**Kick-off: radio-controlled mini submarine**

Our toy customers want a palm-sized radio-controlled submarine that a child of eight can sail in a bath, a tank or a pool. We plan 100,000 a year. The boat may cost 7 US dollars at the factory gate, without handset and packing.

What it must do:

- Fit our display case, 135 x 42 x 55 mm inside, stand upright on a table, and weigh under 90 g.
- Run ahead and astern, turn both ways, and dive on the spot, down to half a metre, in fresh or pool water at 10 to 30 °C.
- Come up by itself when the signal or the power is lost.
- Be sealed to IP67.
- Answer our present 27 MHz handset at 4 m. It sends six on-off commands and has no trim, so the child must be able to correct a boat that pulls to one side, by hand and without tools.
- Run for 10 minutes on one 3.7 V lithium polymer cell, at about 2 W with everything on, and recharge within 45 minutes. The handset's lead gives 5 V through a keyed plug with three contacts at 1.5 mm pitch; the middle one is unused.
- Stay dead out of the water, with no switch to forget.

What it must bear:

- A child's fingertip, 20 N, on any outside part, without lasting damage.
- Walls and floors: moving blades must not strike them. A stalled blade that a finger can reach may push with 0.5 N at most.

Our service bench must be able to open a boat, change its cell and close it again without new hull parts.

Choice of processes and suppliers is open. Please come back with a layout, the main calculations and a frank list of what still has to be tested.

The designer's answer:

I measure from the tip of the nose: x aft, y to starboard, z up from the hull's axis.

**Going down without a tank**

The boat must dive where it lies and rise when everything stops. That makes it a slightly buoyant boat that is pushed under. Water between 10 and 30 °C changes density by 0.4%, or 0.3 g on a boat of this size, so I set the reserve at about 1.2 g, which is 0.012 N.

A piston tank would have to swing about 2.4 cm³ to sink as firmly as it rises. That is a 10 mm bore with 31 mm of stroke, plus a screw drive and another seal, and with a dead cell it stays down. Diving planes need headway, which a bath doesn't give. So an upright propeller sits in a duct through the hull, draws water in at the keel and throws it out at the deck. I estimate 0.034 N of push, nearly three times the reserve.

The motor stands in a dry pod in the middle of the duct. This needs no gears, but it takes room: of the throat's 201 mm², π(8² − 4.8²) = 129 mm² stays open, before fins and strut. The propeller therefore has a fine pitch of 8 mm on 16 mm diameter.

For steering, one screw with a servo rudder would need speed to turn, and the servo strains the 7 dollars. Two stern propellers, 18.4 mm apart, turn the boat by unequal thrust. The handset has no trim, so a small rudder, set by hand over 40 degrees each way, corrects drift.

**Three equal motors**

All three drives use the same coreless motor, 7 x 14 mm, without gears. It stalls at 0.62 mN m and runs free at 16,000 rpm, so at half its stall torque it turns about 8,000 rpm. The stern propellers, 11.2 mm across with a pitch of 16, are meant to load it there. A stalled blade pushes with 0.62 / 5.6 = 0.11 N at its tip. Gearing would cost money and multiply that force.

Three motors take 0.17 + 0.17 + 0.19 = 0.53 A, or 2.0 W at 3.7 V. A 120 mAh cell lasts 0.12 / 0.53 = 0.23 h, nearly 14 minutes.

Each shaft is sealed by a small rubber cup seal in a greased pocket. I expect it to drag with about 0.04 mN m. An O-ring with enough squeeze could take most of the motor's torque, so it loses. At the stern, a sintered bronze bush with 0.03 mm of play carries the stainless shaft on the dry side of the seal. One core pin forms the seats of both, so they share an axis. A moulded acetal coupling joins shaft and motor, and the motor's own bushes take the thrust. The dive propeller sits directly on its motor's shaft.

**A hull that opens**

Two long half shells would put a seam through the duct and both stern shafts, with screws all along it. I divide the boat across instead, into bow, middle hull and tail, 34.6 mm in diameter. The two joints are plain rings. A silicone gasket, 1.9 mm thick, is squeezed to 1.5 between shoulders, with about 45 N. At IP67's one metre, water adds 0.01 MPa x 940 mm² = 9.4 N, which only presses the joint tighter.

Bow and tail have lips that snap behind beads in the middle hull. I estimate that they hold 300 N. A screwed deck ties all three sections together. Cement would be cheaper, but the bench could not open it.

**Where the weight goes**

The boat must weigh almost what it displaces, about 77 g. Without ballast it comes to roughly 45 g. So there are two steel slugs of 10.5 x 16.9 mm, 11.4 g each, low in the middle hull, and two of 5.5 x 20.6 mm, 3.8 g each, in tubes under the tail. Mouldings scatter, so a stainless slug of 5 mm, cropped 4 to 8 mm long, goes into a flooded well behind the charging socket. The float test picks its length.

I estimate that the centre of mass lies 3 mm under the centre of buoyancy. That rights the boat with 0.746 N x 3 mm = 2.2 mN m per radian. If both stern propellers had the same hand, their 0.6 mN m would heel it by about 15 degrees when running ahead, so they have opposite hands. Both centres must also lie near the duct: 10 mm off, the dive thrust would pitch the boat by 0.34 / 2.2, about 9 degrees.

**Outside pieces and small fingers**

The keel is the foot and the intake. Its slots are 3.3 mm wide, and those of the deck's grille at most 4.4 mm, so no finger reaches the dive propeller. The rudder ends at least 0.8 mm above the keel's foot, and the boat stands level. Rings of 13.7 mm inside diameter keep the stern blades off the walls. They belong to a flat frame, 2.1 mm thick, made in two halves so that each half ring draws from a simple mould.

The rudder's stock passes through a lug outside the dry space. An O-ring under a keyed washer gives the friction that holds the setting.

**Moulds, wires and the order of work**

At 100,000 a year moulds pay for themselves, and one shot can carry pockets, ribs and snaps that would otherwise be separate pieces. The hull pieces are ABS, which takes solvent cement. Rudder, couplings and seal caps are acetal, for toughness and low friction. The propellers are PP, which bends rather than chips. Cores have 0.7 degrees of draft. Those of the middle hull meet at the duct, while two outside slides form the duct and open first, so that the tube can stretch off the cores' snap grooves. Ballast, shafts and keel weight are cropped wire; the shafts' ends are then turned down and knurled. Motors, seals, bushes, cell, lamps, socket, plugs and screws are bought.

The board, 30 x 20 mm, lies above the cell. Four plugs with two, three, four and five ways join it to cell, lamps, stern motors, and dive motor with socket, so none fits the wrong place. The stern leads pass beside the duct, and the aerial loops under the top of the hull. The socket's spare middle contact senses water and wakes the board.

Assembly starts with the middle hull: dive motor, seal, cap, propeller, pod plug, socket, ballast, cell, board. The tail is built up separately. Each stern drive slides in from ahead, and its motor is glued only once the shaft turns freely. Tail and bow are plugged in and snapped on. A leak test at 10 kPa and the float test follow, then keel and deck. For service, deck and keel come off and the bow is pulled out of its snap. The board's headers hang in the cell's way, so its glue must be cut and the board drawn out first.

**What holds and what doesn't yet**

- Case: met, at 120 x 36.2 x 47.4 mm. It stands on the keel's flat foot.
- Mass: met by estimate, 76 g.
- Driving, turning and diving on the spot: to be tested. The dive thrust is an estimate.
- Coming up: with the power lost, 1.2 g less 0.3 g in warm water leaves 0.9 g of lift, as long as the hull stays dry. But slugs of 4 to 8 mm shift the trim by only 0.5 g; the scatter of mass and volume must be worked out, and the slugs' range widened if it is larger. With the signal lost, the board's software must stop the motors; to be tested.
- IP67: to be tested.
- 4 m range: to be tested in water.
- Correcting drift by hand: the rudder needs no tool; its effect is to be tested.
- 2 W and 10 minutes: with two lamps at 20 mA each, the boat takes 0.57 A, or 2.1 W, and runs for nearly 13 minutes: met by calculation, to be confirmed in water.
- Charging: 0.12 Ah / 0.26 A = 28 minutes plus the taper; to be tested against 45. The socket has three contacts at 1.5 mm pitch; its key must still be matched to the handset's plug.
- Dead out of water: provided for by the contact, once its socket drains by itself; to be tested with the board's software.
- Blades: 0.11 N at the tip and 0.62 / 1.6 = 0.39 N at the hub, or 0.44 N on a full cell, against 0.5: met. Rings and frame keep them off flat walls.
- 20 N fingertip: missed in three places, the stern frame, the stern blades and the rudder's stops. The stern frame's middle web is 4.6 x 2.1 mm, with a section modulus of 3.4 mm³. A push on the aft bar, 6.5 mm behind its narrowest part, gives 38 MPa, which is about where ABS yields; the thin arms outside the propellers and the half rings are weaker, so a push there is worse. On the tip of a bow plane, 20 x 9 = 180 N mm would bend a root of 8 x 1.4 mm to about 70 MPa; so the root is 8.5 mm wide and stands at least 2.1 mm thick above the hull, which gives 29 MPa. In the deck's grille, a third of the push on one cross bar, 1.1 mm square and about 16 mm long, would give 60 MPa; so the bars are webs that reach down into the duct's mouth, 3.3 mm deep in the middle and at least 2.1 beside the deck. Their ends rest on the hull, 17 mm apart. If one bar takes half the push, 10 x 17 / 4 = 43 N mm gives 21 MPa in the middle, and a push beside the deck gives 24 N mm, or 30 MPa; its share is to be tested. A stern blade, pushed halfway out, takes 20 x 2 = 40 N mm on a root of about 4 x 0.5 mm: over 200 MPa, far beyond PP. A cage of stouter bars must replace the stern frame, worked out for 20 N and with gaps that keep a fingertip off the blades; it will cost some thrust and add weight aft, which shorter tail slugs must offset. A rudder stock of 3 mm would see 40 MPa with the finger on the middle of the blade, within acetal's strength, but 72 MPa at the blade's lower edge, above its yield point of about 65. So the stock is 3.5 mm thick at the lug's mouth, for 72 x (3 / 3.5)³ = 45 MPa, which is to be tested; it tapers to 3 mm halfway up, where the ballast tubes leave no room for more. With the rudder hard over, a push near its trailing edge puts 20 x 9.5 / 2.3 = 83 N on a stop face of 1.4 x 0.9 mm. That is 66 MPa, which dents ABS, so stops and finger must be made deeper and longer.
- Service: to be tested. The layout needs no new hull parts, but the snaps may take 300 N to open, and the board's glue must be cut without harm.
- Cost: not costed; parts, moulding and assembly must be priced against the 7 dollars before release. Equal motors without gears, a rudder without a servo and few screws serve it.

Some weak spots stay open. A fall on the stern can break the frame, and its stumps could cut a child, so the cage that replaces it must be moulded in a tougher plastic such as PC/ABS and pass drop tests. With one propeller ahead and one astern, both turn the same way and the boat heels by up to 15 degrees; if that spoils the turn, the board must run them more gently. The socket is open and must be shaken dry before charging, or its pins corrode; water left in it can also keep the board awake on land. Its shroud must be redrawn to drain by itself; if tests show that it still needs shaking, I have to ask you whether a child can be trusted with that.

The model below still has the old stern frame, tail slugs, rudder stops and socket shroud. It can't be released until all are redrawn.

design.py (build123d, millimetres) builds the pieces and their assembly, and ends with product, the parts list, where each made piece names the folder of its shop programs. Its other words: bodies: what moves as one, the first standing still; joins: how the copies of a body hold; joints: a tree, each at 0 in the pose drawn; holds_by: the pair that keeps a setting, or hand, or load; stops: copies that meet at the end of a range; cables: drawn only; order: each copy with the way it comes from, and how far; show: about six seconds of the product at work; yearly: how many are made in a year; spec: the ratings, loads, sizes and flows of such a product; drives: what moves each axis. Part 1 of 2:

FILE: design.py
"""Radio-controlled toy submarine: two stern propellers, a ducted dive propeller, a hand-set rudder."""

import functools
import math

from build123d import *

# Hull pieces share one datum: the tip of the nose, x aft, y to starboard, z up from the hull's axis.

SIDES = (-1, 1)  # port, starboard
LENGTH = 120
DRAFT = 0.7  # degrees, on cores
SLOPE = math.tan(math.radians(DRAFT))
LEAD_IN, SHAFT_EDGE, SLUG_EDGE = 0.3, 0.1, 0.5  # chamfers
ROOT_R, GATE_ROOM = 0.6, 0.6  # where walls meet inside; over a gate's vestige
GLUE_GAP = 0.05
ON_END = (Align.CENTER, Align.CENTER, Align.MIN)
HANGING = (Align.CENTER, Align.CENTER, Align.MAX)

# Hull
HULL_R = 17.3
WALL = 1.3
BORE_R = HULL_R - WALL
NOSE_R, NOSE_ANGLE = 13.2, 53
BOW_END, TAIL_START = 20.5, 67.5
GASKET_GAP, GASKET_FREE, GASKET_R = 1.5, 1.9, 17.1  # 40 Shore A; squeezed by a fifth, with 45 N, it bulges flush
MID_FRONT, MID_BACK = BOW_END + GASKET_GAP, TAIL_START - GASKET_GAP
LIP_BORE_R, LIP_LENGTH, LIP_OVERRUN = 14.9, 4.5, 0.15  # the lip snaps home before it meets its stops
BEAD_H, BEAD_LEAD, BEAD_PLAY = 0.24, 15, 0.02  # the snap's beads lead in at 15 degrees and hold 300 N on flanks of 45
NECK_FROM, NECK_TO, NECK_ROOT_R = 2.1, 2.8, 0.3  # the neck behind the lip's bead, from the shoulder
LIP_R = BORE_R + BEAD_H
GROOVE_W, GROOVE_DEEP = 0.5, 0.22
NOSE_RING_R, BOW_LINE_W, BOW_LINE_DEEP = 6.5, 0.4, 0.6  # sunk along the axis
BOW_RING = (10.4, 13.4)  # x, radius of the notch round the bow
MID_GROOVES, MID_GROOVE_END = (26.5, 38.3, 53.5), 7.2  # x; y at which they end beside the deck
VISOR = ((0, 9.6), (3.8, 8.4), (7, 9.5), (10.2, 8.8))  # y, z along the lower edge of the bow's window panel
MARK_DEEP = 0.15
BOW_HATCH = (12.8, 9.5, 2.4, 1.4)  # x, y, length, width
MID_HATCHES = ((28.6, 2.6), (35.2, 2.6), (39.8, 1.8), (62.5, 2.6))  # x, length
HATCH_Y, HATCH_W = 8.2, 1.2

# Lamps: 3 mm LED
LAMP_Y, LAMP_SEAT_X = 9.1, 6.7
LAMP_D, LAMP_FLANGE_D, LAMP_FLANGE_H, LAMP_H, LAMP_LEAD, LAMP_PITCH = 3, 3.8, 1, 5.16, 4, 2.54
LAMP_BOSS_D, LAMP_BOSS_END = 6, 8.4

# Self-tapping screws: d, length, head diameter, head height
SCREW, RUDDER_SCREW = (1.7, 5, 3.2, 1.4), (1.4, 4, 2.7, 1.15)
PILOT_D, CLEAR_D, HEAD_ROOM_D, TIP_ROOM = 1.35, 2, 3.5, 0.5
RUDDER_PILOT_D = 1.1
DECK_SCREWS = ((16.3, 16.6), (72.6, 17.1))  # x, height of the head's seat
DECK_BOSS_D, DECK_BOSS_FLOOR, DECK_BOSS_PLAY, HULL_BOSS_W, HULL_BOSS_LEAD = 5, 1, 0.15, 3.6, 0.6
KEEL_SCREWS, KEEL_SCREW_SEAT = (24.4, 63.4), -18.9

# Deck, bow planes and sail
SKIN = 1.1  # wall of deck, sail and keel
PROW_HALF, EDGE_R, SEAM_W = 0.7, 0.5, 0.4  # of deck and keel
PROW_SEAM_X, PROW_SEAM_Y = BOW_RING[0] - SEAM_W / 2, 1.4  # the bow's ring runs on up the sides of both
DECK_NOSE, DECK_SHOULDER, DECK_END, DECK_HALF, DECK_TOP = 8.4, 22, 80.5, 5.7, 19
DECK_BROW = ((DECK_NOSE, 13.8), (13, 16.9))  # x, z up the deck's nose
DECK_STERN = ((73.5, DECK_TOP), (78.4, 17.3), (DECK_END, 14))
DECK_SEAMS = (22, 66, 70)
DECK_HOLLOW = (22.8, 77)  # from x, to x
DECK_HATCHES = ((13.3, 0, 1.4, 2.8), (20.2, -2.9, 1.6, 2), (20.2, 2.9, 1.6, 2))  # x, y, length, width
PLANE_ROOT = (3.5, 14.4, 22.9, 17, 1.3, 2.3)  # y, leading x, trailing x, z, rise aft with the hull, thickness
PLANE_TIP = (15.5, 16.3, 22.2, 15.4, 0, 0.95)
SAIL_PLAN = ((28, 0), (29.6, 1.6), (33.5, 3), (39, 3.6), (45.5, 2.6), (51.3, 0.4))
SAIL_ROOM = ((29.8, 0), (31, 1), (34, 1.9), (39, 2.5), (43.5, 1.9), (47.8, 0.6))
SAIL_TOP, SAIL_RAKE, SAIL_DRAFT, SAIL_PAD = 26.8, 1.5, 1.5, 0.8
SAIL_PANEL = ((27, 25), (32.6, 23.9), (32.6, 22.1), (27, 20.3))
SAIL_PORTS, SAIL_DOOR = ((33.6, 21.1, 0.9), (37.7, 21.4, 0.7), (44.5, 21.4, 0.9)), (39.2, 20.6, 1.7)  # x, z, size
SAIL_FLAP, SAIL_EDGE_R = (49.2, 26), 0.3  # x and top of the panel at the trailing edge

# Duct and grilles
DUCT_X, DUCT_OUTER_R = 51.8, 9.6
DUCT_THROAT_Z, DUCT_THROAT_R, DUCT_MOUTH_R = -10.8, 8, 8.6
BAR_W, BAR_PITCH, SLOT_CORNER = 1.1, 4.4, 0.4
GRILLE_R, GRILLE_RIM_R, GRILLE_SUNK, GRILLE_PROUD, GRILLE_RIM_Y = 9.3, 11.1, 0.65, 0.4, 5.2
GRILLE_WEB_R = 8.3  # clear of the duct's wall
GRILLE_WEB = ((0, 15.7), (5.4, 14.7), (9, 13.3), (9, 14.75), (5.4, 16.5), (5.4, 18.4))  # y, z round the starboard half of the web under a cross bar

# Keel
KEEL_NOSE, KEEL_SHOULDER, KEEL_END, KEEL_HALF, KEEL_BOTTOM = 8.6, 21, 67, 5.4, -20.3
KEEL_CHIN = ((KEEL_NOSE, -14.6), (14, -17.6))
KEEL_STERN_R, KEEL_SEAM = 2, 22
KEEL_BOSS = 4.7  # the solid length round each screw
KEEL_SLOT = (27.2, 41.6, -18.1)  # flood slot: from x, to x, lower edge
KEEL_GRILLE_R, KEEL_RIM_R, KEEL_HUB = 8.2, 9.4, 3  # the hub is a square, set on its corners where the middle bars cross
KEEL_RAIL = (4.4, 6.1, -17.6)  # along the keel's foot, past the grille: from y, to y, lower edge
KEEL_WEB_TOP, KEEL_WEB_HALF, KEEL_WEB_DRAFT, KEEL_RAIL_SUNK = -16.6, 5, 2.5, 1.7  # the bars reach up to the pod's plug, and the rails past it into the duct
POLARITY_X, POLARITY_D = 40.6, 2.6
GATE_POCKET = 2.4  # in the keel, under the bow's gate
SOCKET_X, SOCKET, SOCKET_KEY, SOCKET_TOOTH = 33, (6, 3.8, 6), 1, (0.8, 0.6)  # charging socket, pitch 1.5: minus, water contact, plus
SOCKET_PITCH, SOCKET_PIN, SOCKET_WALL, SOCKET_ROOF, SOCKET_TAIL = 1.5, 0.5, 0.45, -14.2, 2.5
SOCKET_VENT = (3, 3)  # a slot in its shroud, from the mouth up, lets the air out and the water in to the pins
SOCKET_WAY = (4.6, 2.4)  # through the pocket's roof, for its pins and leads

# Trim: the keel covers a well in the hull, where a stainless slug lies across behind the socket.
# Slugs are cropped 4 to 8 long, and the float test picks the one that leaves the boat about 1.2 g buoyant
WEIGHT_D, WEIGHT_LENGTH = 5, 6  # for a boat of mean mass
WELL_FRONT, WELL_HALF, WELL_CEILING, WELL_WALL = KEEL_SCREWS[0] + KEEL_BOSS / 2, 4.2, -14.1, 1.1
SOCKET_COLLAR = (8, 5.8)

# Inside the middle hull
KEELSON_HALF, KEELSON_TOP = 2.1, -12.7
BAY_FRONT = BOW_END + LIP_LENGTH + LIP_OVERRUN  # the bay's ribs stop the bow's lip
BAY_BACK, BAY_HALF, BAY_WALL, SHELF_TOP, RIB = 45, 10.45, 1.1, -1.5, 1
BALLAST_D, BALLAST_LENGTH, BALLAST_Y, BALLAST_Z = 10.5, 16.9, 6, -8  # wholly behind the bow's lip
BED_RIB_ANGLE, BED_RIB_H = 58, 5.5  # the rib beside each slug, up from the keel and in from the skin
BAY_STOP = DUCT_X - DUCT_OUTER_R
WEIGHT_X = (SOCKET_X + SOCKET_COLLAR[0] / 2 + BAY_STOP) / 2
CELL, CELL_BOARD, CELL_FRONT = (18, 18, 6), 3.5, 20.5
TAPE = (13, 14, 0.6)
CELL_Z = SHELF_TOP + TAPE[2]
BOARD, BOARD_CORNER, BOARD_Z, BOARD_PLAY = (30, 20, 0.8), 1, 5.8, 0.32  # its headers pass 0.7 under the bow's screw rib
BOARD_RIB, BOARD_RIB_Y, BOARD_PINCH, BOARD_LEAD = 0.3, 9.7, 0.04, 1.5  # crush ribs in its grooves pinch its back edge, and let the headers rise 0.3 at most
BOARD_FRONT = BAY_STOP - BOARD[0]
AERIAL_PAD = (28.3, 7.6)  # on the board
HEADER_MOUTH, HEADER_DEEP, HEADER_H, PLUG_PITCH, PLUG_OUT, PLUG_IN = 0.8, 4.25, 2.9, 1, 2, 3  # JST SH
# Each lead has a plug with a number of ways of its own, so none fits another's header: ways, y, on top of the board
HEADERS = {"cell": (2, 6.7, False), "lamps": (3, -4.2, True), "tail": (4, 3.2, True), "keel": (5, -2.4, False)}
CHANNEL_Y = 13.6  # the open channel beside bay and duct, which the tail's plug passes on edge
WIRE_D, WIRE_PITCH, STRUT_WAY = 0.6, 0.7, (3.4, 3)

# Motor, shaft seal and drive line
MOTOR_D, MOTOR_L, MOTOR_NOSE_D, MOTOR_NOSE_H, MOTOR_SHAFT_OUT = 7, 14, 2.2, 0.8, 9
MOTOR_SEAT_D, NOSE_SEAT_D = MOTOR_D + GLUE_GAP, MOTOR_NOSE_D + 0.04
BRUSH_CAP_SUNK = 0.4
SHAFT_D, SHAFT_LENGTH, SHAFT_START = 1, 25, 90.5  # it ends in the propeller's hub, clear of the guard
END_D, END_LENGTH, END_CONE = 0.8, 3.1, 0.2  # a propeller shaft's knurls lie on thinner ends, and their crests, 0.9 across, pass inside the bush
SHAFT_KNURLS = ((0.3, 2.9), (21, 24.6))  # along the shaft, under coupling and propeller
HUB_BORE, CAP_BORE, SHAFT_PASS = END_D - 0.02, SHAFT_D + 0.2, SHAFT_D + 0.5
MOTOR_BORE = SHAFT_D - 0.02  # what is pressed on a motor's shaft, whose end has a straight knurl, 1.06 over the crests
GLAND_D, GLAND_ROOM = 2.8, 1.6  # packed with silicone grease
SEAL_D, SEAL_H, SEAL_HEEL, SEAL_HEEL_BORE = 3.1, 1.3, 0.4, 1.4  # cup seal 1 x 2.8 x 1.3, drawn free
SEAL_BORE, SEAL_LIP, SEAL_RIM = 0.6, 0.35, 0.35  # its lip is stretched 0.2 a side by the shaft, and its rim pressed in 0.15 by the gland
BUSH_D, BUSH_LENGTH, BUSH_EDGE, BUSH_PLAY, BUSH_PRESS, BUSH_STOP = 2.5, 1.5, 0.2, 0.03, 0.02, 0.7  # a stern shaft's bearing, on the dry side of its seal
CAP_SEAT_D, CAP_SPIGOT_D = 3.1, 2.9
CAP_RIB, CAP_PRESS = 0.2, 0.06  # four crush ribs take up the mouldings' scatter and spare the seat's thin wall
CAP_SPIGOT, CAP_H, CAP_R, CAP_TOP_R = 1.3, 1.1, 2.4, 1.8
GLAND_DEEP = GLAND_ROOM + CAP_SPIGOT
COUPLING_D, COUPLING_LENGTH, COUPLING_PASS = 3, 7, 3.4
DIVE_MOTOR_Z, DIVE_ROOF, DIVE_POD_R, DIVE_POD_BOTTOM = 4.5, 1.2, 4.8, -15
DIVE_POD_TOP = DIVE_MOTOR_Z + DIVE_ROOF + GLAND_DEEP
DIVE_SEAT_D, DIVE_MOUTH_D, PLUG_SPIGOT, STRUT_W, FIN, FIN_H = 7.15, 7.5, 1.8, 5.6, 1.2, 5.2
STERN_MOTOR_X, CARRIER_T, CARRIER_R, SLEEVE_D, SLEEVE_LENGTH = 81, 1.2, 14.7, 9, 8
CARRIER_SEAT_X, CARRIER_RIBS = STERN_MOTOR_X - SLEEVE_LENGTH + CARRIER_T, (50, 130, 270)

# Tail
SHAFT_Y, POD_START, POD_END = 9.2, 70, 108.5
POD_SECTIONS = ((0, 0, 17.15), (0.1, -0.15, 16.55), (0.3, -0.3, 15.85), (0.65, -0.5, 15.05), (1.15, -0.75, 14.1), (1.9, -1, 12.95), (3.1, -1.05, 11.4),
                (5, -0.75, 9.25), (6.9, -0.35, 7.1), (8.3, -0.1, 5.45), (9, 0, 4.3), (SHAFT_Y, 0, 3.35), (SHAFT_Y, 0, 2.5))  # y, z, radius, at even steps
POD_WALL, POD_AHEAD = 1.15, 0.7  # the inside lies so far in and ahead, for an even wall
BUSH_X = POD_END - GLAND_DEEP - BUSH_LENGTH
POD_STEP = (POD_END - POD_START) / (len(POD_SECTIONS) - 1)
TAIL_GROOVE, POD_GROOVE = (POD_START + 0.1, 0.8, 0.55), (87.6, 0.45, 0.35)  # x, width, depth
POD_RIB_X, POD_RIB_PITCH, POD_RIBS, POD_RIB_R, POD_RIB_H = 99.3, 2.25, 4, 0.7, 0.5  # round beads on each cone's end
POD_RIB_Z, POD_RIB_Y = 1.6, 9.7  # they leave a way for the guard, and underneath end beside the ballast tubes
TUBE_Y, TUBE_Z, TUBE_R, TUBE_START, TUBE_ROUND = 5.3, -6.6, 4.05, 84, 1.5
TRIM_D, TRIM_LENGTH = 5.5, 20.6
LUG_HALF, LUG_TOP, LUG_BOTTOM, LUG_END = 3.4, -3.7, -9.9, 106.5
STOP_Y, STOP_END, STOP_BOTTOM = 2.9, 102, -10.9
TONGUE_X, TONGUE_END, TONGUE_HALF = 97.6, 100.8, 2.2

# Guard frame and propellers
GUARD_T, GUARD_TIP, GUARD_CORNER_Y = 1.05, (94.8, 15.3), 18.1
WINDOW_FRONT, WINDOW_BACK, WINDOW_R = 108.6, 116.6, 3.2
RING_X, RING_R, RING_T, RING_W, RING_EDGE_R = 111.8, 8, 1.15, 1.1, 0.4
RING_LEAN = 3  # degrees: each half ring widens toward its feet, where the mould's halves shut on each other
BLOCK_X, BLOCK_Y, BLOCK, BLOCK_TOP, BLOCK_RAMP = 118, 16.1, (3.5, 3), 2.2, 0.5
GUARD_STEPS, GUARD_STEP_H = ((95.2, 97.6), (98.9, 100.6), (101.9, 105.4)), 0.45  # from x, to x: treads across the top of each stern plane
GUARD_EDGE_R = 0.35
GUARD_PEGS, PEG_D, DRIVER_HOLE_D = (106.8, 118.3), 1.2, 3
HUB_R, BLADE_T, PROP_POSE = 1.6, 1, 65
HUB_GAP = 0.7  # to the cap, and 1 to the guard: more than the drive's lengths and the motor's end float can add up to
PROP_X = POD_END + CAP_H + HUB_GAP
SHAFT_STEP = PROP_X + LEAD_IN - SHAFT_START  # along the shaft: the step that the propeller stops on
STERN_PROP = dict(radius=5.6, blades=2, sweep=60, pitch=16, hub=5.3, mid=2.3)
DIVE_PROP = dict(radius=8, blades=3, sweep=50, pitch=8, hub=3.9, mid=1.7)  # the pitch is fine, as the duct lets little water through
DIVE_BLADE_T, DIVE_BLADE_EDGE, DIVE_BLADE_CAMBER, DIVE_BLADE_CORNER = 0.9, 0.3, 0.1, 0.5
DIVE_PROP_Z = DIVE_POD_TOP + CAP_H + HUB_GAP

# Rudder
RUDDER_X, RUDDER_FRONT, RUDDER_BACK, RUDDER_TOP, RUDDER_BOTTOM = 103.5, -1.7, 10, -11, -19.5
RUDDER_T, RUDDER_EDGE, RUDDER_SWING = 2, 1, 40
STOCK_D, STOCK_PLAY, COLLAR_R, COLLAR_TOP, COLLAR_H = 3, 0.2, 2.4, LUG_BOTTOM - 0.1, 1.3
STOCK_ROOT_D, STOCK_WAIST = 3.5, (LUG_TOP + LUG_BOTTOM) / 2  # thickest at the lug's mouth, it tapers up to where the ballast tubes are nearest
SPINE_END, SPINE_END_R, SPINE_H = 7.5, 0.8, 2.4  # the collar runs on aft along the blade's top, and down into its sides
FINGER_FLANK = (1.6, 3)  # from, to: ahead of the stock, where the finger lies on its stop
ORING_CORD, FRICTION_GAP = 1, 0.78  # holds an O-ring 3 x 1 between the lug and the rudder's washer
TENON_W, TENON_H, WASHER_D, WASHER_T, WASHER_SLOT, WASHER_CORNER = 2, 0.4, 5, 0.5, (3.15, 2.15), 0.5
WASHER_Z = LUG_TOP + FRICTION_GAP
STOCK_TOP = WASHER_Z + TENON_H


def across(x, y=0, z=0):
    """A cross-section of the boat at x, looking forward: its sketch coordinates are y and z."""
    return Plane(origin=(x, y, z), x_dir=(0, 1, 0), z_dir=(1, 0, 0))


def level(z, x=0, y=0):
    return Plane(origin=(x, y, z))


def mirrored(half):
    """A whole outline from its starboard half."""
    return [*half, *((x, -y) for x, y in reversed(half) if y)]


@functools.cache
def hull_form(inset=0.0):
    """The hull's body of revolution, from the nose to where the shaft pods begin."""
    a, r, full = math.radians(NOSE_ANGLE), NOSE_R - inset, HULL_R - inset
    cheek = (NOSE_R - r * math.cos(a), r * math.sin(a))
    with BuildPart() as form:
        with BuildSketch():
            with BuildLine():
                RadiusArc((inset, 0), cheek, r)
                TangentArc(cheek, (BOW_END, full), tangent=(math.sin(a), math.cos(a)))
                Polyline((BOW_END, full), (TAIL_START, full), (POD_START, full - 0.1), (POD_START, 0), (inset, 0))
            make_face()
        revolve(axis=Axis.X)
    return form.part


def lip(shoulder, way):
    """The lip that carries the gasket, centres bow or tail in the middle hull and snaps into it; its notch straddles the keelson and clocks it."""
    neck, crest = BORE_R - BEAD_PLAY, LIP_R - BEAD_PLAY
    tip = crest - (LIP_LENGTH - NECK_TO - BEAD_H) * math.tan(math.radians(BEAD_LEAD))
    section = ((0, 0), (0, LIP_R), (GASKET_GAP - LIP_OVERRUN, crest), (NECK_FROM, neck), (NECK_TO, neck), (NECK_TO + BEAD_H, crest), (LIP_LENGTH, tip), (LIP_LENGTH, 0))
    with BuildPart() as part:
        with BuildSketch() as profile:
            Polygon(*((shoulder + way * along, r) for along, r in section), align=None)
            fillet(profile.vertices().sort_by_distance((shoulder + way * NECK_TO, neck, 0))[0], NECK_ROOT_R)
        revolve(axis=Axis.X)
        with BuildSketch(across(shoulder + way * GASKET_GAP, 0, -LIP_R)):
            Rectangle(2 * KEELSON_HALF + 0.3, 5)
        extrude(amount=way * LIP_LENGTH, mode=Mode.SUBTRACT)
    return part.part


def mouth(shoulder, way):
    """x and radius along one end of the middle hull's bore: a bead that lies in the lip's neck, and behind it the groove for the lip's bead."""
    flank = NECK_TO + BEAD_PLAY
    section = ((GASKET_GAP, LIP_R), (NECK_FROM + LIP_OVERRUN, BORE_R), (flank, BORE_R), (flank + BEAD_H, LIP_R), (flank + BEAD_H + 2 * LIP_OVERRUN, LIP_R), (LIP_LENGTH, BORE_R))
    return [(shoulder + way * along, r) for along, r in section]


def deck_boss(screw, way):
    """The rib inside bow or tail that a deck screw goes into; it runs on to the wall, so that the core draws."""
    x, seat = screw
    bottom = seat - SCREW[1] - TIP_ROOM - 0.9
    with BuildPart() as boss:
        with BuildSketch(across(x - way * HULL_BOSS_W / 2, 0, bottom)):
            Rectangle(HULL_BOSS_W, HULL_R - bottom, align=(Align.CENTER, Align.MIN))
        extrude(amount=way * 22, taper=-DRAFT)
        chamfer(boss.faces().sort_by(Axis.X, reverse=way < 0)[0].edges().sort_by(Axis.Z)[0], HULL_BOSS_LEAD)
    return boss.part


def deck_screw_hole(screw, top=HULL_R + 1):
    """The pocket that locates the deck's boss, and the blind pilot hole under it."""
    x, seat = screw
    with BuildPart() as hole:
        with Locations((x, 0, seat - DECK_BOSS_FLOOR)):
            Cylinder(DECK_BOSS_D / 2 + DECK_BOSS_PLAY, top - seat + DECK_BOSS_FLOOR, align=ON_END)
            Cylinder(PILOT_D / 2, SCREW[1] + TIP_ROOM - DECK_BOSS_FLOOR, align=HANGING)
            Cone(PILOT_D / 2, PILOT_D / 2 + LEAD_IN, LEAD_IN, align=HANGING)
    return hole.part


def gland(*bores):
    """The hollow for a shaft seal, from its mouth at z = 0 down: cap seat, a cone, the seal's room, and the bores (diameter, length) through its floor.
    One core pin forms them all, so the seal is concentric with the bearing that the first bore holds."""
    seat, r, z = CAP_SEAT_D / 2, GLAND_D / 2, -GLAND_DEEP
    lean = CAP_SPIGOT * SLOPE / 2
    section = [(0, 0), (seat + 0.1, 0), (seat + lean, -0.2), (seat - lean, -CAP_SPIGOT), (r + lean, -CAP_SPIGOT - LEAD_IN), (r - lean, z)]
    for d, length in bores:
        r = d / 2
        section += [(r, z), (r, z - length)]
        z -= length
    with BuildPart() as hollow:
        with BuildSketch(Plane.XZ):
            Polygon(*section[:-1], (r, z + LEAD_IN), (r + LEAD_IN, z), (0, z), align=None)
        revolve(axis=Axis.Z)
    return hollow.part


def bow_room():
    with BuildPart() as room:
        with BuildSketch(across(BOW_END + LIP_LENGTH)):
            Circle(LIP_BORE_R)
        extrude(amount=-(BOW_END + LIP_LENGTH), taper=DRAFT)
        add(hull_form(WALL), mode=Mode.INTERSECT)
        add(deck_boss(DECK_SCREWS[0], -1), mode=Mode.SUBTRACT)
        with BuildSketch(across(LAMP_BOSS_END)):
            with Locations(*((side * LAMP_Y, 0) for side in SIDES)):
                Circle(LAMP_BOSS_D / 2)
        extrude(amount=-LAMP_BOSS_END, taper=-1, mode=Mode.SUBTRACT)
        with BuildSketch(across(BOW_END + LIP_LENGTH, 0, BALLAST_Z)):  # a rib ahead of each ballast slug shuts it in
            with Locations(*((side * BALLAST_Y, 0) for side in SIDES)):
                Rectangle(RIB, BALLAST_D, align=(Align.CENTER, Align.MAX))
        extrude(amount=-(BOW_END + LIP_LENGTH), taper=-DRAFT, mode=Mode.SUBTRACT)
    return room.part


def bow_lines():
    """Panel lines of the bow, sunk along the axis so that they draw from the mould."""
    crown, cusp, brow, end = VISOR
    with BuildPart() as lines:
        for x, half in ((2, 0.3), (13, 0.16)):
            with BuildSketch(across(x)):
                with BuildLine():
                    for rise in (half, -half):
                        ThreePointArc((-cusp[0], cusp[1] + rise), (0, crown[1] + rise), (cusp[0], cusp[1] + rise))
                        for side in SIDES:
                            ThreePointArc(*((side * y, z + rise) for y, z in (cusp, brow, end)))
                    for side in SIDES:
                        Line((side * end[0], end[1] - half), (side * end[0], end[1] + half))
                make_face()
        loft(ruled=True)
        with BuildSketch(across(0)):
            Circle(NOSE_RING_R + BOW_LINE_W / 2)
            Circle(NOSE_RING_R - BOW_LINE_W / 2, mode=Mode.SUBTRACT)
        extrude(amount=BOW_END)
        add(Pos(BOW_LINE_DEEP, 0, 0) * hull_form(), mode=Mode.SUBTRACT)
        with BuildSketch(across(0)):
            Circle(HULL_R)
            Circle(BOW_RING[1], mode=Mode.SUBTRACT)
        extrude(amount=BOW_RING[0])
    return lines.part


def hatches(places):
    """Shallow hatch marks (x, y, length, width) on both sides of the hull's top."""
    with BuildPart() as marks:
        with BuildSketch():
            for x, y, length, width in places:
                with Locations((x, y), (x, -y)):
                    Rectangle(length, width)
        extrude(amount=HULL_R)
        add(hull_form(MARK_DEEP), mode=Mode.SUBTRACT)
    return marks.part


def ring_groove(x, r, width=GROOVE_W, deep=GROOVE_DEEP):
    """A V groove round the x axis, in a surface of radius r."""
    corners = ((-0.2 * width, -deep), (0.2 * width, -deep), (0.8 * width, deep), (-0.8 * width, deep))
    with BuildPart() as groove:
        with BuildSketch():
            Polygon(*((x + u, r + v) for u, v in corners), align=None)
        revolve(axis=Axis.X)
    return groove.part


def make_bow():
    with BuildPart() as bow:
        add(hull_form())
        split(bisect_by=across(BOW_END), keep=Keep.BOTTOM)
        add(lip(BOW_END, 1))
        add(bow_room(), mode=Mode.SUBTRACT)
        add(bow_lines(), mode=Mode.SUBTRACT)
        add(hatches([BOW_HATCH]), mode=Mode.SUBTRACT)
        add(deck_screw_hole(DECK_SCREWS[0]), mode=Mode.SUBTRACT)
        with Locations(*(across(LAMP_SEAT_X, side * LAMP_Y) for side in SIDES)):
            Cone(LAMP_D / 2 + GLUE_GAP + LAMP_SEAT_X * SLOPE, LAMP_D / 2 + GLUE_GAP, LAMP_SEAT_X, align=HANGING, mode=Mode.SUBTRACT)
            Cone(LAMP_FLANGE_D / 2 + GLUE_GAP, LAMP_FLANGE_D / 2 + LEAD_IN, LAMP_BOSS_END - LAMP_SEAT_X, align=ON_END, mode=Mode.SUBTRACT)
    return bow.part


def bay_ribs():
    """The cell's shelf, the walls with the board's grooves, and under the shelf a web between the ballast slugs."""
    under, over = BOARD_Z - BOARD_PLAY, BOARD_Z + BOARD[2] + BOARD_PLAY
    with BuildPart() as ribs:
        with BuildSketch(across(BAY_FRONT)) as section:
            with Locations((0, SHELF_TOP - RIB)):
                Rectangle(2 * (BAY_HALF + BAY_WALL), HULL_R, align=(Align.CENTER, Align.MIN))
                Rectangle(RIB, SHELF_TOP - RIB - BALLAST_Z + LEAD_IN, align=(Align.CENTER, Align.MAX))
            with Locations((0, SHELF_TOP)):
                Rectangle(2 * BAY_HALF, HULL_R, align=(Align.CENTER, Align.MIN), mode=Mode.SUBTRACT)
            with Locations(*((side * BAY_HALF, z) for side in SIDES for z in (under - RIB / 2, over + RIB / 2))):
                Rectangle(2 * RIB, RIB)
            roots = ((RIB / 2, SHELF_TOP - RIB), (BAY_HALF, SHELF_TOP))
            fillet([section.vertices().sort_by_distance((side * y, z, 0))[0] for side in SIDES for y, z in roots], ROOT_R + (DUCT_X - BAY_FRONT) * SLOPE)
        extrude(amount=DUCT_X - BAY_FRONT, taper=-DRAFT)
        with BuildSketch(across(BAY_BACK, 0, SHELF_TOP - RIB / 2)):
            Rectangle(2 * BAY_HALF + BAY_WALL, HULL_R, align=(Align.CENTER, Align.MIN))
        extrude(amount=DUCT_X - BAY_BACK)
    return ribs.part


def board_grips():
    """Crush ribs over, under and beside each edge of the board, with a ramp at the front."""
    start, middle = BAY_FRONT + LEAD_IN, BOARD_Z + BOARD[2] / 2
    with BuildPart() as ribs:
        with BuildSketch(across(start, 0, middle)):
            with Locations(*((side * BOARD_RIB_Y, 0) for side in SIDES)):
                Rectangle(BOARD_RIB, BOARD[2] + 2 * BOARD_PLAY + RIB)
            with Locations(*((side * BAY_HALF, 0) for side in SIDES)):
                Rectangle(BAY_WALL, BOARD_RIB)
        extrude(amount=BAY_BACK - start, taper=-DRAFT)
        for x, play in ((start, BOARD_PLAY + LEAD_IN), *((x, (BAY_STOP - x) * SLOPE - BOARD_PINCH) for x in (start + BOARD_LEAD, BAY_BACK))):
            with BuildSketch(across(x, 0, middle)):
                Rectangle(BOARD[1] + 2 * play, BOARD[2] + 2 * play)
        loft(ruled=True, mode=Mode.SUBTRACT)
    return ribs.part


def ballast_beds():
    """The housing of the trim well and a rib on each side, which meet the hull square, hollowed to cradle the slugs; these stop against what stays of them."""
    run, seat_r = BAY_STOP - BAY_FRONT, BALLAST_D / 2 + GLUE_GAP
    with BuildPart() as beds:
        with BuildSketch(across(BAY_FRONT)):
            half, top = WELL_HALF + WELL_WALL, WELL_CEILING + WELL_WALL
            Polygon(*((side * half * z / top, z) for side, z in ((-1, top), (-1, -HULL_R), (1, -HULL_R), (1, top))), align=None)
            with Locations(*(Rot(0, 0, side * BED_RIB_ANGLE) * Pos(0, -HULL_R) for side in SIDES)):
                Rectangle(RIB, BED_RIB_H, align=(Align.CENTER, Align.MIN))
        extrude(amount=DUCT_X - BAY_FRONT, taper=-DRAFT)
        with Locations(*(across(BAY_FRONT, side * BALLAST_Y, BALLAST_Z) for side in SIDES)):
            Cone(seat_r + run * SLOPE, seat_r, run, align=ON_END, mode=Mode.SUBTRACT)
    return beds.part


def keelson(start):
    """The rib along the hull's floor, from one mouth to the duct, that a keel screw goes into."""
    with BuildPart() as rib:
        with BuildSketch(across(start, 0, KEELSON_TOP)):
            Rectangle(2 * KEELSON_HALF, HULL_R + KEELSON_TOP, align=(Align.CENTER, Align.MAX))
        extrude(amount=DUCT_X - start, taper=-DRAFT)
    return rib.part


def duct_insides():
    """What stands in the hull's tube: duct, keelsons, beds, bay and stops."""
    stop = TAIL_START - LIP_LENGTH - LIP_OVERRUN
    with BuildPart() as insides:
        with Locations((DUCT_X, 0, 0)):
            Cylinder(DUCT_OUTER_R, 2 * HULL_R)
        for start in (MID_FRONT + LEAD_IN, MID_BACK - LEAD_IN):
            add(keelson(start))
        add(ballast_beds())
        add(bay_ribs())
        add(board_grips())
        with BuildSketch(across(stop)):  # three ribs stop the tail's lip
            with PolarLocations(BORE_R, 3, 90):
                Rectangle(2 * (BORE_R - LIP_BORE_R), RIB)
        extrude(amount=DUCT_X - stop, taper=-DRAFT)
        with Locations(across(0)):
            Cylinder(BORE_R + WALL / 2, LENGTH, align=ON_END, mode=Mode.INTERSECT)
    return insides.part


def dive_pod():
    """The dive motor's dry pod on three fins and a hollow strut."""
    shoulder, reach = DIVE_MOTOR_Z + DIVE_ROOF, DUCT_MOUTH_R + 0.4
    with BuildPart() as pod:
        with BuildSketch(Plane(origin=(DUCT_X, 0, 0), x_dir=(1, 0, 0), z_dir=(0, -1, 0))):
            Polygon((0, DIVE_POD_BOTTOM), (DIVE_POD_R - 0.1, DIVE_POD_BOTTOM), (DIVE_POD_R, DUCT_THROAT_Z), (DIVE_POD_R - 0.15, shoulder - 0.7),
                    (CAP_R + 0.3, shoulder + 0.7), (CAP_R + 0.1, DIVE_POD_TOP), (0, DIVE_POD_TOP), align=None)
        revolve(axis=Axis((DUCT_X, 0, 0), (0, 0, 1)))
        with BuildSketch(level(DUCT_THROAT_Z, DUCT_X)):
            Rectangle(reach, STRUT_W, align=(Align.MAX, Align.CENTER))
            with PolarLocations(reach / 2 + 1, 3, -90, 270):
                Rectangle(reach - 2, FIN)
        extrude(amount=FIN_H / 2, both=True, taper=2)
    return pod.part


def pod_bore():
    """The dive motor slips in from below with room all round; its nose, which holds its bearing, centres it under the gland, and there it is glued."""
    with BuildPart() as bore:
        with BuildSketch(Plane(origin=(DUCT_X, 0, 0), x_dir=(1, 0, 0), z_dir=(0, -1, 0))):
            Polygon((0, DIVE_POD_BOTTOM), (DIVE_MOUTH_D / 2 + 0.2, DIVE_POD_BOTTOM), (DIVE_MOUTH_D / 2, DIVE_POD_BOTTOM + LEAD_IN),
                    (DIVE_SEAT_D / 2, DIVE_MOTOR_Z), (0, DIVE_MOTOR_Z), align=None)
        revolve(axis=Axis((DUCT_X, 0, 0), (0, 0, 1)))
    return bore.part


def wire_pass():
    """The window from the bay through the strut into the pod, for the dive motor's leads."""
    inner = DUCT_X - MOTOR_D / 2 + 0.6
    with BuildPart() as hole:
        with BuildSketch(across(inner, 0, DUCT_THROAT_Z)):
            RectangleRounded(*STRUT_WAY, LEAD_IN)
        extrude(amount=BAY_STOP - 0.5 - inner, taper=-DRAFT)
    return hole.part


def keelson_holes():
    """From below: the trim well, in its collar the socket's pocket with a way for its leads, and the keel's pilot holes."""
    with BuildPart() as holes:
        with BuildSketch(level(WELL_CEILING)):
            with Locations((WELL_FRONT, 0)):
                RectangleRounded(BAY_STOP - WELL_FRONT, 2 * WELL_HALF, LEAD_IN, align=(Align.MIN, Align.CENTER))
            with Locations((SOCKET_X, 0)):
                RectangleRounded(*SOCKET_COLLAR, LEAD_IN, mode=Mode.SUBTRACT)
        extrude(amount=-HULL_R - 1 - WELL_CEILING, taper=-DRAFT)
        with BuildSketch(level(SOCKET_ROOF, SOCKET_X)):
            Rectangle(SOCKET[0] + 2 * GLUE_GAP, SOCKET[1] + 2 * GLUE_GAP)
        extrude(amount=-HULL_R - 1 - SOCKET_ROOF, taper=-DRAFT)
        with BuildSketch(level(KEELSON_TOP + 0.3, SOCKET_X)):
            RectangleRounded(*SOCKET_WAY, LEAD_IN)
        extrude(amount=SOCKET_ROOF - KEELSON_TOP - 0.3, taper=-DRAFT)
        tip = KEEL_SCREW_SEAT + SCREW[1] + TIP_ROOM
        with Locations(*((x, 0, tip) for x in KEEL_SCREWS)):
            Cylinder(PILOT_D / 2, tip + HULL_R + 1, align=HANGING)
    return holes.part


def grille_rim(outer, inner, spread):
    """The round rim of the top grille on both sides of the deck, between two insets of the hull."""
    with BuildPart() as rim:
        with BuildSketch(level(0, DUCT_X)):
            Circle(GRILLE_RIM_R + spread)
            Rectangle(3 * GRILLE_RIM_R, 2 * (GRILLE_RIM_Y - spread), mode=Mode.SUBTRACT)
        extrude(amount=DECK_TOP)
        add(hull_form(outer), mode=Mode.INTERSECT)
        add(hull_form(inner), mode=Mode.SUBTRACT)
    return rim.part


def mid_grooves():
    """The panel lines round the middle hull, which end beside the deck and under the keel's rim."""
    with BuildPart() as grooves:
        for x in MID_GROOVES:
            add(ring_groove(x, HULL_R))
        Box(2 * LENGTH, 2 * MID_GROOVE_END, DECK_TOP, align=ON_END, mode=Mode.SUBTRACT)
        Box(2 * LENGTH, KEEL_HALF + WELL_HALF, DECK_TOP, align=HANGING, mode=Mode.SUBTRACT)
    return grooves.part


def make_middle_hull():
    waist = BORE_R - (DUCT_X - BOW_END - LIP_LENGTH) * SLOPE
    with BuildPart() as hull:
        with BuildSketch():
            Polygon((MID_FRONT, HULL_R), (MID_BACK, HULL_R), *mouth(TAIL_START, -1), (DUCT_X, waist), *mouth(BOW_END, 1)[::-1], align=None)
        revolve(axis=Axis.X)
        add(duct_insides())
        with BuildSketch(Plane(origin=(DUCT_X, 0, 0), x_dir=(1, 0, 0), z_dir=(0, -1, 0))):
            Polygon((0, -HULL_R - 1), (DUCT_MOUTH_R, -HULL_R - 1), (DUCT_THROAT_R, DUCT_THROAT_Z), (DUCT_MOUTH_R, HULL_R + 1), (0, HULL_R + 1), align=None)
        revolve(axis=Axis((DUCT_X, 0, 0), (0, 0, 1)), mode=Mode.SUBTRACT)
        add(dive_pod())
        add(pod_bore(), mode=Mode.SUBTRACT)
        add(Pos(DUCT_X, 0, DIVE_POD_TOP) * gland((NOSE_SEAT_D, DIVE_ROOF)), mode=Mode.SUBTRACT)
        add(wire_pass(), mode=Mode.SUBTRACT)
        add(keelson_holes(), mode=Mode.SUBTRACT)
        add(grille_rim(-1, GRILLE_SUNK, 0.2), mode=Mode.SUBTRACT)
        add(mid_grooves(), mode=Mode.SUBTRACT)
        add(hatches([(x, HATCH_Y, length, HATCH_W) for x, length in MID_HATCHES]), mode=Mode.SUBTRACT)
    return hull.part


def pod_section(x):
    """y, z and radius of the starboard pod at x."""
    step = (x - POD_START) / POD_STEP
    k = min(int(step), len(POD_SECTIONS) - 2)
    return [a + (b - a) * (step - k) for a, b in zip(*POD_SECTIONS[k:k + 2])]


@functools.cache
def shaft_pods(inset=0.0, ahead=0.0, grooved=False):
    """The tail's round section, drawn out into two cones, one on each propeller shaft. Set in and ahead, it is their inside."""
    with BuildPart() as pods:
        for step, (y, z, r) in enumerate(POD_SECTIONS[:-1] if ahead else POD_SECTIONS):
            with BuildSketch(Plane(origin=(POD_START + step * POD_STEP - ahead, y, z), x_dir=(0, -1, 0), z_dir=(1, 0, 0))):
                Circle(r - inset)
        loft()
        if grooved:
            x, width, deep = POD_GROOVE
            y, z, r = pod_section(x)
            add(Pos(0, y, z) * ring_groove(x, r, width, deep), mode=Mode.SUBTRACT)
        split(bisect_by=Plane.XZ, keep=Keep.BOTTOM)
        mirror(about=Plane.XZ)
    return pods.part


def pod_ribs():
    with BuildPart() as ribs:
        for x in (POD_RIB_X + k * POD_RIB_PITCH for k in range(POD_RIBS)):
            y, z, r = pod_section(x)
            with Locations(across(x, y, z)):
                Torus(r + POD_RIB_H - POD_RIB_R, POD_RIB_R)
        Box(2 * LENGTH, 2 * HULL_R, 2 * POD_RIB_Z, mode=Mode.SUBTRACT)
        Box(2 * LENGTH, 2 * POD_RIB_Y, HULL_R, align=HANGING, mode=Mode.SUBTRACT)
        mirror(about=Plane.XZ)
    return ribs.part


def tail_room():
    rim, floor = TAIL_START - LIP_LENGTH, POD_END - WALL
    with BuildPart() as room:
        with BuildSketch(across(rim)):
            Circle(LIP_BORE_R)
        extrude(amount=floor - rim, taper=DRAFT)
        with BuildPart(mode=Mode.INTERSECT):
            add(shaft_pods(POD_WALL, POD_AHEAD))
            split(bisect_by=across(BUSH_X - BUSH_STOP), keep=Keep.BOTTOM)
            with Locations(across(rim)):
                Cylinder(HULL_R, POD_START - rim, align=ON_END)
        with BuildSketch(across(floor, 0, TUBE_Z)):
            with Locations(*((side * TUBE_Y, 0) for side in SIDES)):
                Circle(TRIM_D / 2 + GLUE_GAP)
        extrude(amount=TUBE_START - floor, taper=-DRAFT)
        with BuildSketch(across(RUDDER_X - 3, 0, TUBE_Z)):  # cores out the rudder's lug
            Rectangle(2 * TUBE_Y, 3.4)
        extrude(amount=TUBE_START - RUDDER_X + 3, taper=-DRAFT)
        add(deck_boss(DECK_SCREWS[1], 1), mode=Mode.SUBTRACT)
        with BuildSketch(across(CARRIER_SEAT_X)):  # ribs that the motor carrier seats on
            with Locations(*(Rot(0, 0, angle) * Pos(CARRIER_R, 0) for angle in CARRIER_RIBS)):
                Rectangle(3, RIB)
        extrude(amount=15, taper=-DRAFT, mode=Mode.SUBTRACT)
    return room.part


def rudder_bore(bottom=LUG_BOTTOM):
    with BuildPart() as bore:
        with BuildSketch(Plane(origin=(RUDDER_X, 0, 0), x_dir=(1, 0, 0), z_dir=(0, -1, 0))):
            r, root = (STOCK_D + STOCK_PLAY) / 2, (STOCK_ROOT_D + STOCK_PLAY) / 2
            Polygon((0, LUG_TOP + 0.3), (r, LUG_TOP + 0.3), (r, STOCK_WAIST), (root, LUG_BOTTOM + LEAD_IN), (root + 0.2, LUG_BOTTOM), (root + 0.2, bottom - 0.3), (0, bottom - 0.3), align=None)
        revolve(axis=Axis((RUDDER_X, 0, 0), (0, 0, 1)))
    return bore.part


def ballast_tubes():
    with BuildPart() as tubes:
        with BuildSketch(across(POD_END, 0, TUBE_Z)):
            with Locations(*((side * TUBE_Y, 0) for side in SIDES)):
                Circle(TUBE_R)
        extrude(amount=TUBE_START - POD_END, taper=-DRAFT)
        fillet(tubes.edges().group_by(Axis.X)[-1], TUBE_ROUND)
    return tubes.part

def make_tail():
    with BuildPart() as tail:
        add(hull_form())
        split(bisect_by=across(TAIL_START), keep=Keep.TOP)
        add(lip(TAIL_START, -1))
        add(shaft_pods(grooved=True))
        add(ring_groove(TAIL_GROOVE[0], HULL_R - 0.1, *TAIL_GROOVE[1:]), mode=Mode.SUBTRACT)
        add(pod_ribs())
        add(ballast_tubes())
        with BuildSketch(across(STOP_END, 0, STOP_BOTTOM)):  # the rudder's stops
            with Locations(*((side * (STOP_Y + RIB), RIB) for side in SIDES)):
                Rectangle(2 * RIB, 2 * RIB)
        extrude(amount=TUBE_START + 4 - STOP_END, taper=-DRAFT)
        with BuildSketch(across(LUG_END)):  # the rudder's lug, and a web from each tube to its pod
            with Locations((0, (LUG_TOP + LUG_BOTTOM) / 2)):
                Rectangle(2 * LUG_HALF, LUG_TOP - LUG_BOTTOM)
            for side in SIDES:
                with Locations((side * (SHAFT_Y + TUBE_Y) / 2, TUBE_Z / 2)):
                    Rectangle(4, 2, rotation=side * math.degrees(math.atan2(-TUBE_Z, SHAFT_Y - TUBE_Y)))
        extrude(amount=TUBE_START + 4 - LUG_END, taper=-DRAFT)
        with BuildSketch(across(TONGUE_END, 0, GUARD_T + 1.1)):  # the bridge between the pods, slotted for the guard's tongue
            Rectangle(2 * TUBE_Y + 2, GUARD_T + 1.6 - LUG_TOP, align=(Align.CENTER, Align.MAX))
        extrude(amount=-9, taper=-1)
        with BuildSketch(across(TONGUE_X)):
            Rectangle(2 * (TONGUE_HALF + GLUE_GAP), 2 * (GUARD_T + GLUE_GAP))
        extrude(amount=TONGUE_END - TONGUE_X, taper=-DRAFT, mode=Mode.SUBTRACT)
        add(tail_room(), mode=Mode.SUBTRACT)
        with Locations(*(across(POD_END, side * SHAFT_Y) for side in SIDES)):
            add(gland((BUSH_D - BUSH_PRESS, BUSH_LENGTH), (SHAFT_PASS, BUSH_STOP)), mode=Mode.SUBTRACT)
        add(deck_screw_hole(DECK_SCREWS[1]), mode=Mode.SUBTRACT)
        add(rudder_bore(), mode=Mode.SUBTRACT)
    return tail.part


def make_hull_gasket():
    with BuildPart() as gasket:
        with BuildSketch():
            Circle(GASKET_R)
            Circle(LIP_R, mode=Mode.SUBTRACT)
        extrude(amount=GASKET_FREE / 2, both=True)
    return gasket.part


def fairing(nose, shoulder, end, half, foot, crown):
    """The plan of deck or keel, pointed at the front, raised from its foot to its crown with 2 degrees of draft."""
    with BuildPart() as body:
        for z in (foot, crown):
            lean = abs(z - foot) * math.tan(math.radians(2))
            with BuildSketch(level(z)):
                with BuildLine():
                    for side in SIDES:
                        y = side * (half - lean)
                        TangentArc((shoulder, y), (nose + lean, side * PROW_HALF), tangent=(-1, 0))
                        Polyline((shoulder, y), (end - lean, y), (end - lean, 0))
                    Line((nose + lean, -PROW_HALF), (nose + lean, PROW_HALF))
                make_face()
        loft(ruled=True)
    return body.part


def chines(form, up):
    """The long edges between the sides of deck (1) or keel (-1) and its crown."""
    sides = [face for face in form.faces() if abs(face.normal_at().Y) > 0.5]
    crown = [face for face in form.faces() if up * face.normal_at().Z > 0.3]
    return [edge for side in sides for edge in side.edges() if any(edge in face.edges() for face in crown)]


def deck_form(inset=0.0):
    """The deck's outside; with an inset, the floor of its seams and hatches."""
    top = DECK_TOP - inset
    (nose, brow), (fall, round_, end) = ([(x, z - inset) for x, z in points] for points in (DECK_BROW, DECK_STERN))
    with BuildPart() as form:
        with BuildSketch(Plane.XZ):
            with BuildLine():
                Spline(nose, brow, (DECK_SHOULDER, top), tangents=((0.7, 0.7), (1, 0)))
                Line((DECK_SHOULDER, top), fall)
                Spline(fall, round_, end, tangents=((1, 0), (0.3, -1)))
                Polyline(end, (end[0], 10), (nose[0], 10), nose)
            make_face()
        extrude(amount=2 * DECK_HALF, both=True)
        add(fairing(DECK_NOSE + 0.1 + inset, DECK_SHOULDER, DECK_END + 1, DECK_HALF + 0.15 - inset, 11, DECK_TOP + 1), mode=Mode.INTERSECT)
        if inset < EDGE_R:
            fillet(chines(form.part, 1), EDGE_R - inset)
    return form.part


def bow_planes():
    with BuildPart() as planes:
        for y, front, back, z, rise, thick in (PLANE_ROOT, (DECK_HALF + EDGE_R, *PLANE_ROOT[1:]), PLANE_TIP):  # the root stays thick past the deck's side
            with BuildSketch(Plane(origin=((front + back) / 2, y, z), x_dir=(1, 0, 0), z_dir=(0, -1, 0))):
                RectangleRounded(back - front, thick, 0.3 * thick, rotation=math.degrees(math.atan2(rise, back - front)))
        loft(ruled=True)
        mirror(about=Plane.XZ)
    return planes.part


def streamlined(half, z, lean=0.0):
    """A section of the sail or of its hollow, round at the front and cut square at the back."""
    points = [(x + lean * (y == 0), max(y - lean, y * 0.8)) for x, y in half]
    with BuildSketch(level(z)) as section:
        with BuildLine():
            Spline(*points[:0:-1], points[0], *((x, -y) for x, y in points[1:]))
            Line(points[-1], (points[-1][0], -points[-1][1]))
        make_face()
    return section.sketch


def grille_slots(radius, spared=None, hub=0, lean=0.0):
    """Eight slots in a circle: three cross bars and a middle bar stay."""
    with BuildSketch() as slots:
        with Locations((DUCT_X, 0)):
            Circle(radius - lean)
            Rectangle(2 * radius, BAR_W + 2 * lean, mode=Mode.SUBTRACT)
            with GridLocations(BAR_PITCH, 0, 3, 1):
                Rectangle(BAR_W + 2 * lean, 2 * radius, mode=Mode.SUBTRACT)
            if hub:
                Rectangle(hub + 2 * lean, hub + 2 * lean, rotation=45, mode=Mode.SUBTRACT)
        fillet(slots.vertices(), SLOT_CORNER)
        if spared:
            add(spared, mode=Mode.SUBTRACT)
    return slots.sketch


def grille_webs():
    """Under the deck's cross bars, webs reach down into the duct's mouth; the slots trim their sides."""
    with BuildPart() as webs:
        for step in (-1, 0, 1):
            with BuildSketch(across(DUCT_X + step * BAR_PITCH)):
                Polygon(*GRILLE_WEB, *((-y, z) for y, z in reversed(GRILLE_WEB) if y), align=None)
            extrude(amount=BAR_W / 2 + 0.1, both=True)
        with Locations((DUCT_X, 0, 0)):
            Cylinder(GRILLE_WEB_R, 3 * HULL_R, mode=Mode.INTERSECT)
    return webs.part


def prow_seams():
    with BuildSketch() as seams:
        with Locations((PROW_SEAM_X, 0)):
            Rectangle(SEAM_W, 2 * DECK_HALF)
            Rectangle(SEAM_W, 2 * PROW_SEAM_Y, mode=Mode.SUBTRACT)
    return seams.sketch


def make_deck():
    with BuildPart() as marks:
        with BuildSketch():
            with Locations(*((x, 0) for x in DECK_SEAMS)):
                Rectangle(SEAM_W, 2 * DECK_HALF + 1)
            add(prow_seams())
            for x, y, length, width in DECK_HATCHES:
                with Locations((x, y)):
                    Rectangle(length, width)
        extrude(amount=DECK_TOP + 1)
        add(deck_form(GROOVE_DEEP), mode=Mode.SUBTRACT)
    with BuildPart() as hollow:
        with BuildSketch(level(DECK_TOP, DECK_HOLLOW[0])):
            Rectangle(DECK_HOLLOW[1] - DECK_HOLLOW[0], 2 * DECK_HALF, align=(Align.MIN, Align.CENTER))
        extrude(amount=-6, taper=-2)
        add(deck_form(SKIN), mode=Mode.INTERSECT)
        with Locations((DECK_SCREWS[1][0], 0, DECK_TOP)):
            Cone(DECK_BOSS_D / 2 + 0.1, DECK_BOSS_D / 2 + 0.3, 6, align=HANGING, mode=Mode.SUBTRACT)
    with BuildPart() as rim:  # the hull's last panel line runs on across it
        add(grille_rim(-GRILLE_PROUD, GRILLE_SUNK, 0))
        add(ring_groove(MID_GROOVES[-1], HULL_R + GRILLE_PROUD + GROOVE_DEEP - MARK_DEEP), mode=Mode.SUBTRACT)
    with BuildPart() as deck:
        add(deck_form())
        add(marks.part, mode=Mode.SUBTRACT)
        add(bow_planes())
        add(hull_form(), mode=Mode.SUBTRACT)
        add(shaft_pods(), mode=Mode.SUBTRACT)
        add(rim.part)
        add(hollow.part, mode=Mode.SUBTRACT)
        add(grille_webs())
        extrude(grille_slots(GRILLE_R, streamlined(SAIL_PLAN, 0)), amount=DECK_TOP + 1, mode=Mode.SUBTRACT)
        extrude(streamlined(SAIL_ROOM, DECK_TOP, 2 * GLUE_GAP), amount=SAIL_PAD, dir=(0, 0, 1))  # locates the sail
        for x, seat in DECK_SCREWS:
            with Locations((x, 0, seat)):
                with Locations((0, 0, 0.3)):
                    Cylinder(DECK_BOSS_D / 2, DECK_BOSS_FLOOR + 0.3, align=HANGING)
                Cylinder(HEAD_ROOM_D / 2, 3, align=ON_END, mode=Mode.SUBTRACT)
                Cylinder(CLEAR_D / 2, 3, align=HANGING, mode=Mode.SUBTRACT)
    return deck.part


def sail_form(plan, top, inset=0.0):
    lean = (top - DECK_TOP) * math.tan(math.radians(SAIL_DRAFT))
    with BuildPart() as form:
        loft([streamlined(plan, DECK_TOP, inset), streamlined(plan, top, inset + lean)], ruled=True)
    return form.part


def make_sail():
    with BuildPart() as marks:
        with BuildSketch(Plane.XZ):
            Polygon(*SAIL_PANEL, align=None)
            for x, z, d in SAIL_PORTS:
                with Locations((x, z)):
                    Circle(d / 2)
            with Locations(SAIL_FLAP):
                Rectangle(SAIL_PLAN[-1][0] - SAIL_FLAP[0], SAIL_TOP - DECK_TOP, align=(Align.MIN, Align.MAX))
                with Locations((LEAD_IN, -LEAD_IN)):
                    Rectangle(SAIL_PLAN[-1][0] - SAIL_FLAP[0], SAIL_TOP - DECK_TOP, align=(Align.MIN, Align.MAX), mode=Mode.SUBTRACT)
            with Locations(SAIL_DOOR[:2]):
                Rectangle(SAIL_DOOR[2], SAIL_DOOR[2])
        extrude(amount=DECK_HALF, both=True)
        add(sail_form(SAIL_PLAN, SAIL_TOP + 1, MARK_DEEP), mode=Mode.SUBTRACT)
    rake = math.radians(SAIL_RAKE)
    with BuildPart() as sail:
        add(sail_form(SAIL_PLAN, SAIL_TOP + 1))
        for side in SIDES:  # the top rises aft, and falls to both sides from its seam
            split(bisect_by=Plane(origin=(SAIL_DOOR[0], 0, SAIL_TOP), z_dir=(-math.sin(rake), side * math.sin(rake), math.cos(rake))), keep=Keep.BOTTOM)
        fillet(sail.edges().filter_by(GeomType.BSPLINE).filter_by(lambda edge: edge.bounding_box().min.Z > DECK_TOP + 1), SAIL_EDGE_R)
        add(marks.part, mode=Mode.SUBTRACT)
        add(sail_form(SAIL_ROOM, SAIL_TOP - SKIN - 0.2), mode=Mode.SUBTRACT)
    return sail.part


def socket_outline(play):
    """The charging socket's section; two cut corners and a tooth between them key the plug."""
    x, y = SOCKET[0] / 2 + play, SOCKET[1] / 2 + play
    with BuildSketch() as outline:
        Polygon((-x, y), (-x, SOCKET_KEY - y), (SOCKET_KEY - x, -y), (x - SOCKET_KEY, -y), (x, SOCKET_KEY - y), (x, y), align=None)
    return outline.sketch


def keel_form(inset=0.0):
    """The keel's outside; with an inset, the floor of its seams."""
    chin, bottom = [(x, z + inset) for x, z in KEEL_CHIN], KEEL_BOTTOM + inset
    with BuildPart() as form:
        with BuildSketch(Plane.XZ) as side:
            with BuildLine():
                Spline(*chin, (KEEL_SEAM, bottom), tangents=((0.75, -0.65), (1, 0)))
                Polyline((KEEL_SEAM, bottom), (KEEL_END - 0.1, bottom), (KEEL_END + 0.3, -10), (KEEL_NOSE, -10), chin[0])
            make_face()
            fillet(side.vertices().group_by(Axis.Y)[0].sort_by(Axis.X)[-1], KEEL_STERN_R)
        extrude(amount=2 * KEEL_HALF, both=True)
        add(fairing(KEEL_NOSE + 0.1 + inset, KEEL_SHOULDER, KEEL_END + 1, KEEL_HALF + 0.2 - inset, -11, KEEL_BOTTOM - 1), mode=Mode.INTERSECT)
        fillet(chines(form.part, -1), EDGE_R - inset)
    return form.part


def keel_slots():
    """The intake's slots narrow upward, so that the bars between them are thickest at the hull."""
    top = KEEL_WEB_TOP + LEAD_IN
    lean = (top - KEEL_BOTTOM) * math.tan(math.radians(KEEL_WEB_DRAFT))
    wide, narrow = (grille_slots(KEEL_GRILLE_R, hub=KEEL_HUB, lean=less).faces() for less in (0, lean))
    with BuildPart() as slots:
        for slot in wide:
            loft([Pos(0, 0, KEEL_BOTTOM) * slot, Pos(0, 0, top) * narrow.sort_by_distance(slot.center())[0]], ruled=True)
    return slots.part


def keel_rails():
    """A rail along each foot of the keel ties its ends together past the grille. The rails and the middle cross bar run on into the duct's mouth, and locate the keel."""
    inner, outer, bottom = KEEL_RAIL
    high, reach = KEEL_WEB_TOP - KEEL_BOTTOM + SKIN, KEEL_GRILLE_R - 0.1
    with BuildPart() as feet:
        with BuildSketch(level(bottom, DUCT_X)):
            Circle(KEEL_RIM_R - SEAM_W / 2)
            Rectangle(2 * KEEL_RIM_R, 2 * outer, mode=Mode.INTERSECT)
            Rectangle(2 * KEEL_RIM_R, 2 * inner, mode=Mode.SUBTRACT)
        extrude(amount=high)
        add(hull_form(), mode=Mode.SUBTRACT)
    with BuildPart() as rails:
        with BuildSketch(level(bottom, DUCT_X)):
            Rectangle(2 * reach, 2 * outer)
            Rectangle(BAR_W, 3 * reach)
            Circle(reach, mode=Mode.INTERSECT)
            Rectangle(2 * reach, 2 * inner, mode=Mode.SUBTRACT)
        extrude(amount=high)
        with Locations((DUCT_X, 0, KEEL_WEB_TOP)):  # clear of the pod's plug
            Box(2 * KEEL_RIM_R, 2 * KEEL_WEB_HALF, high, align=ON_END, mode=Mode.SUBTRACT)
        add(hull_form(-0.3), mode=Mode.INTERSECT)
        add(hull_form(KEEL_RAIL_SUNK), mode=Mode.SUBTRACT)
        add(feet.part)
    return rails.part
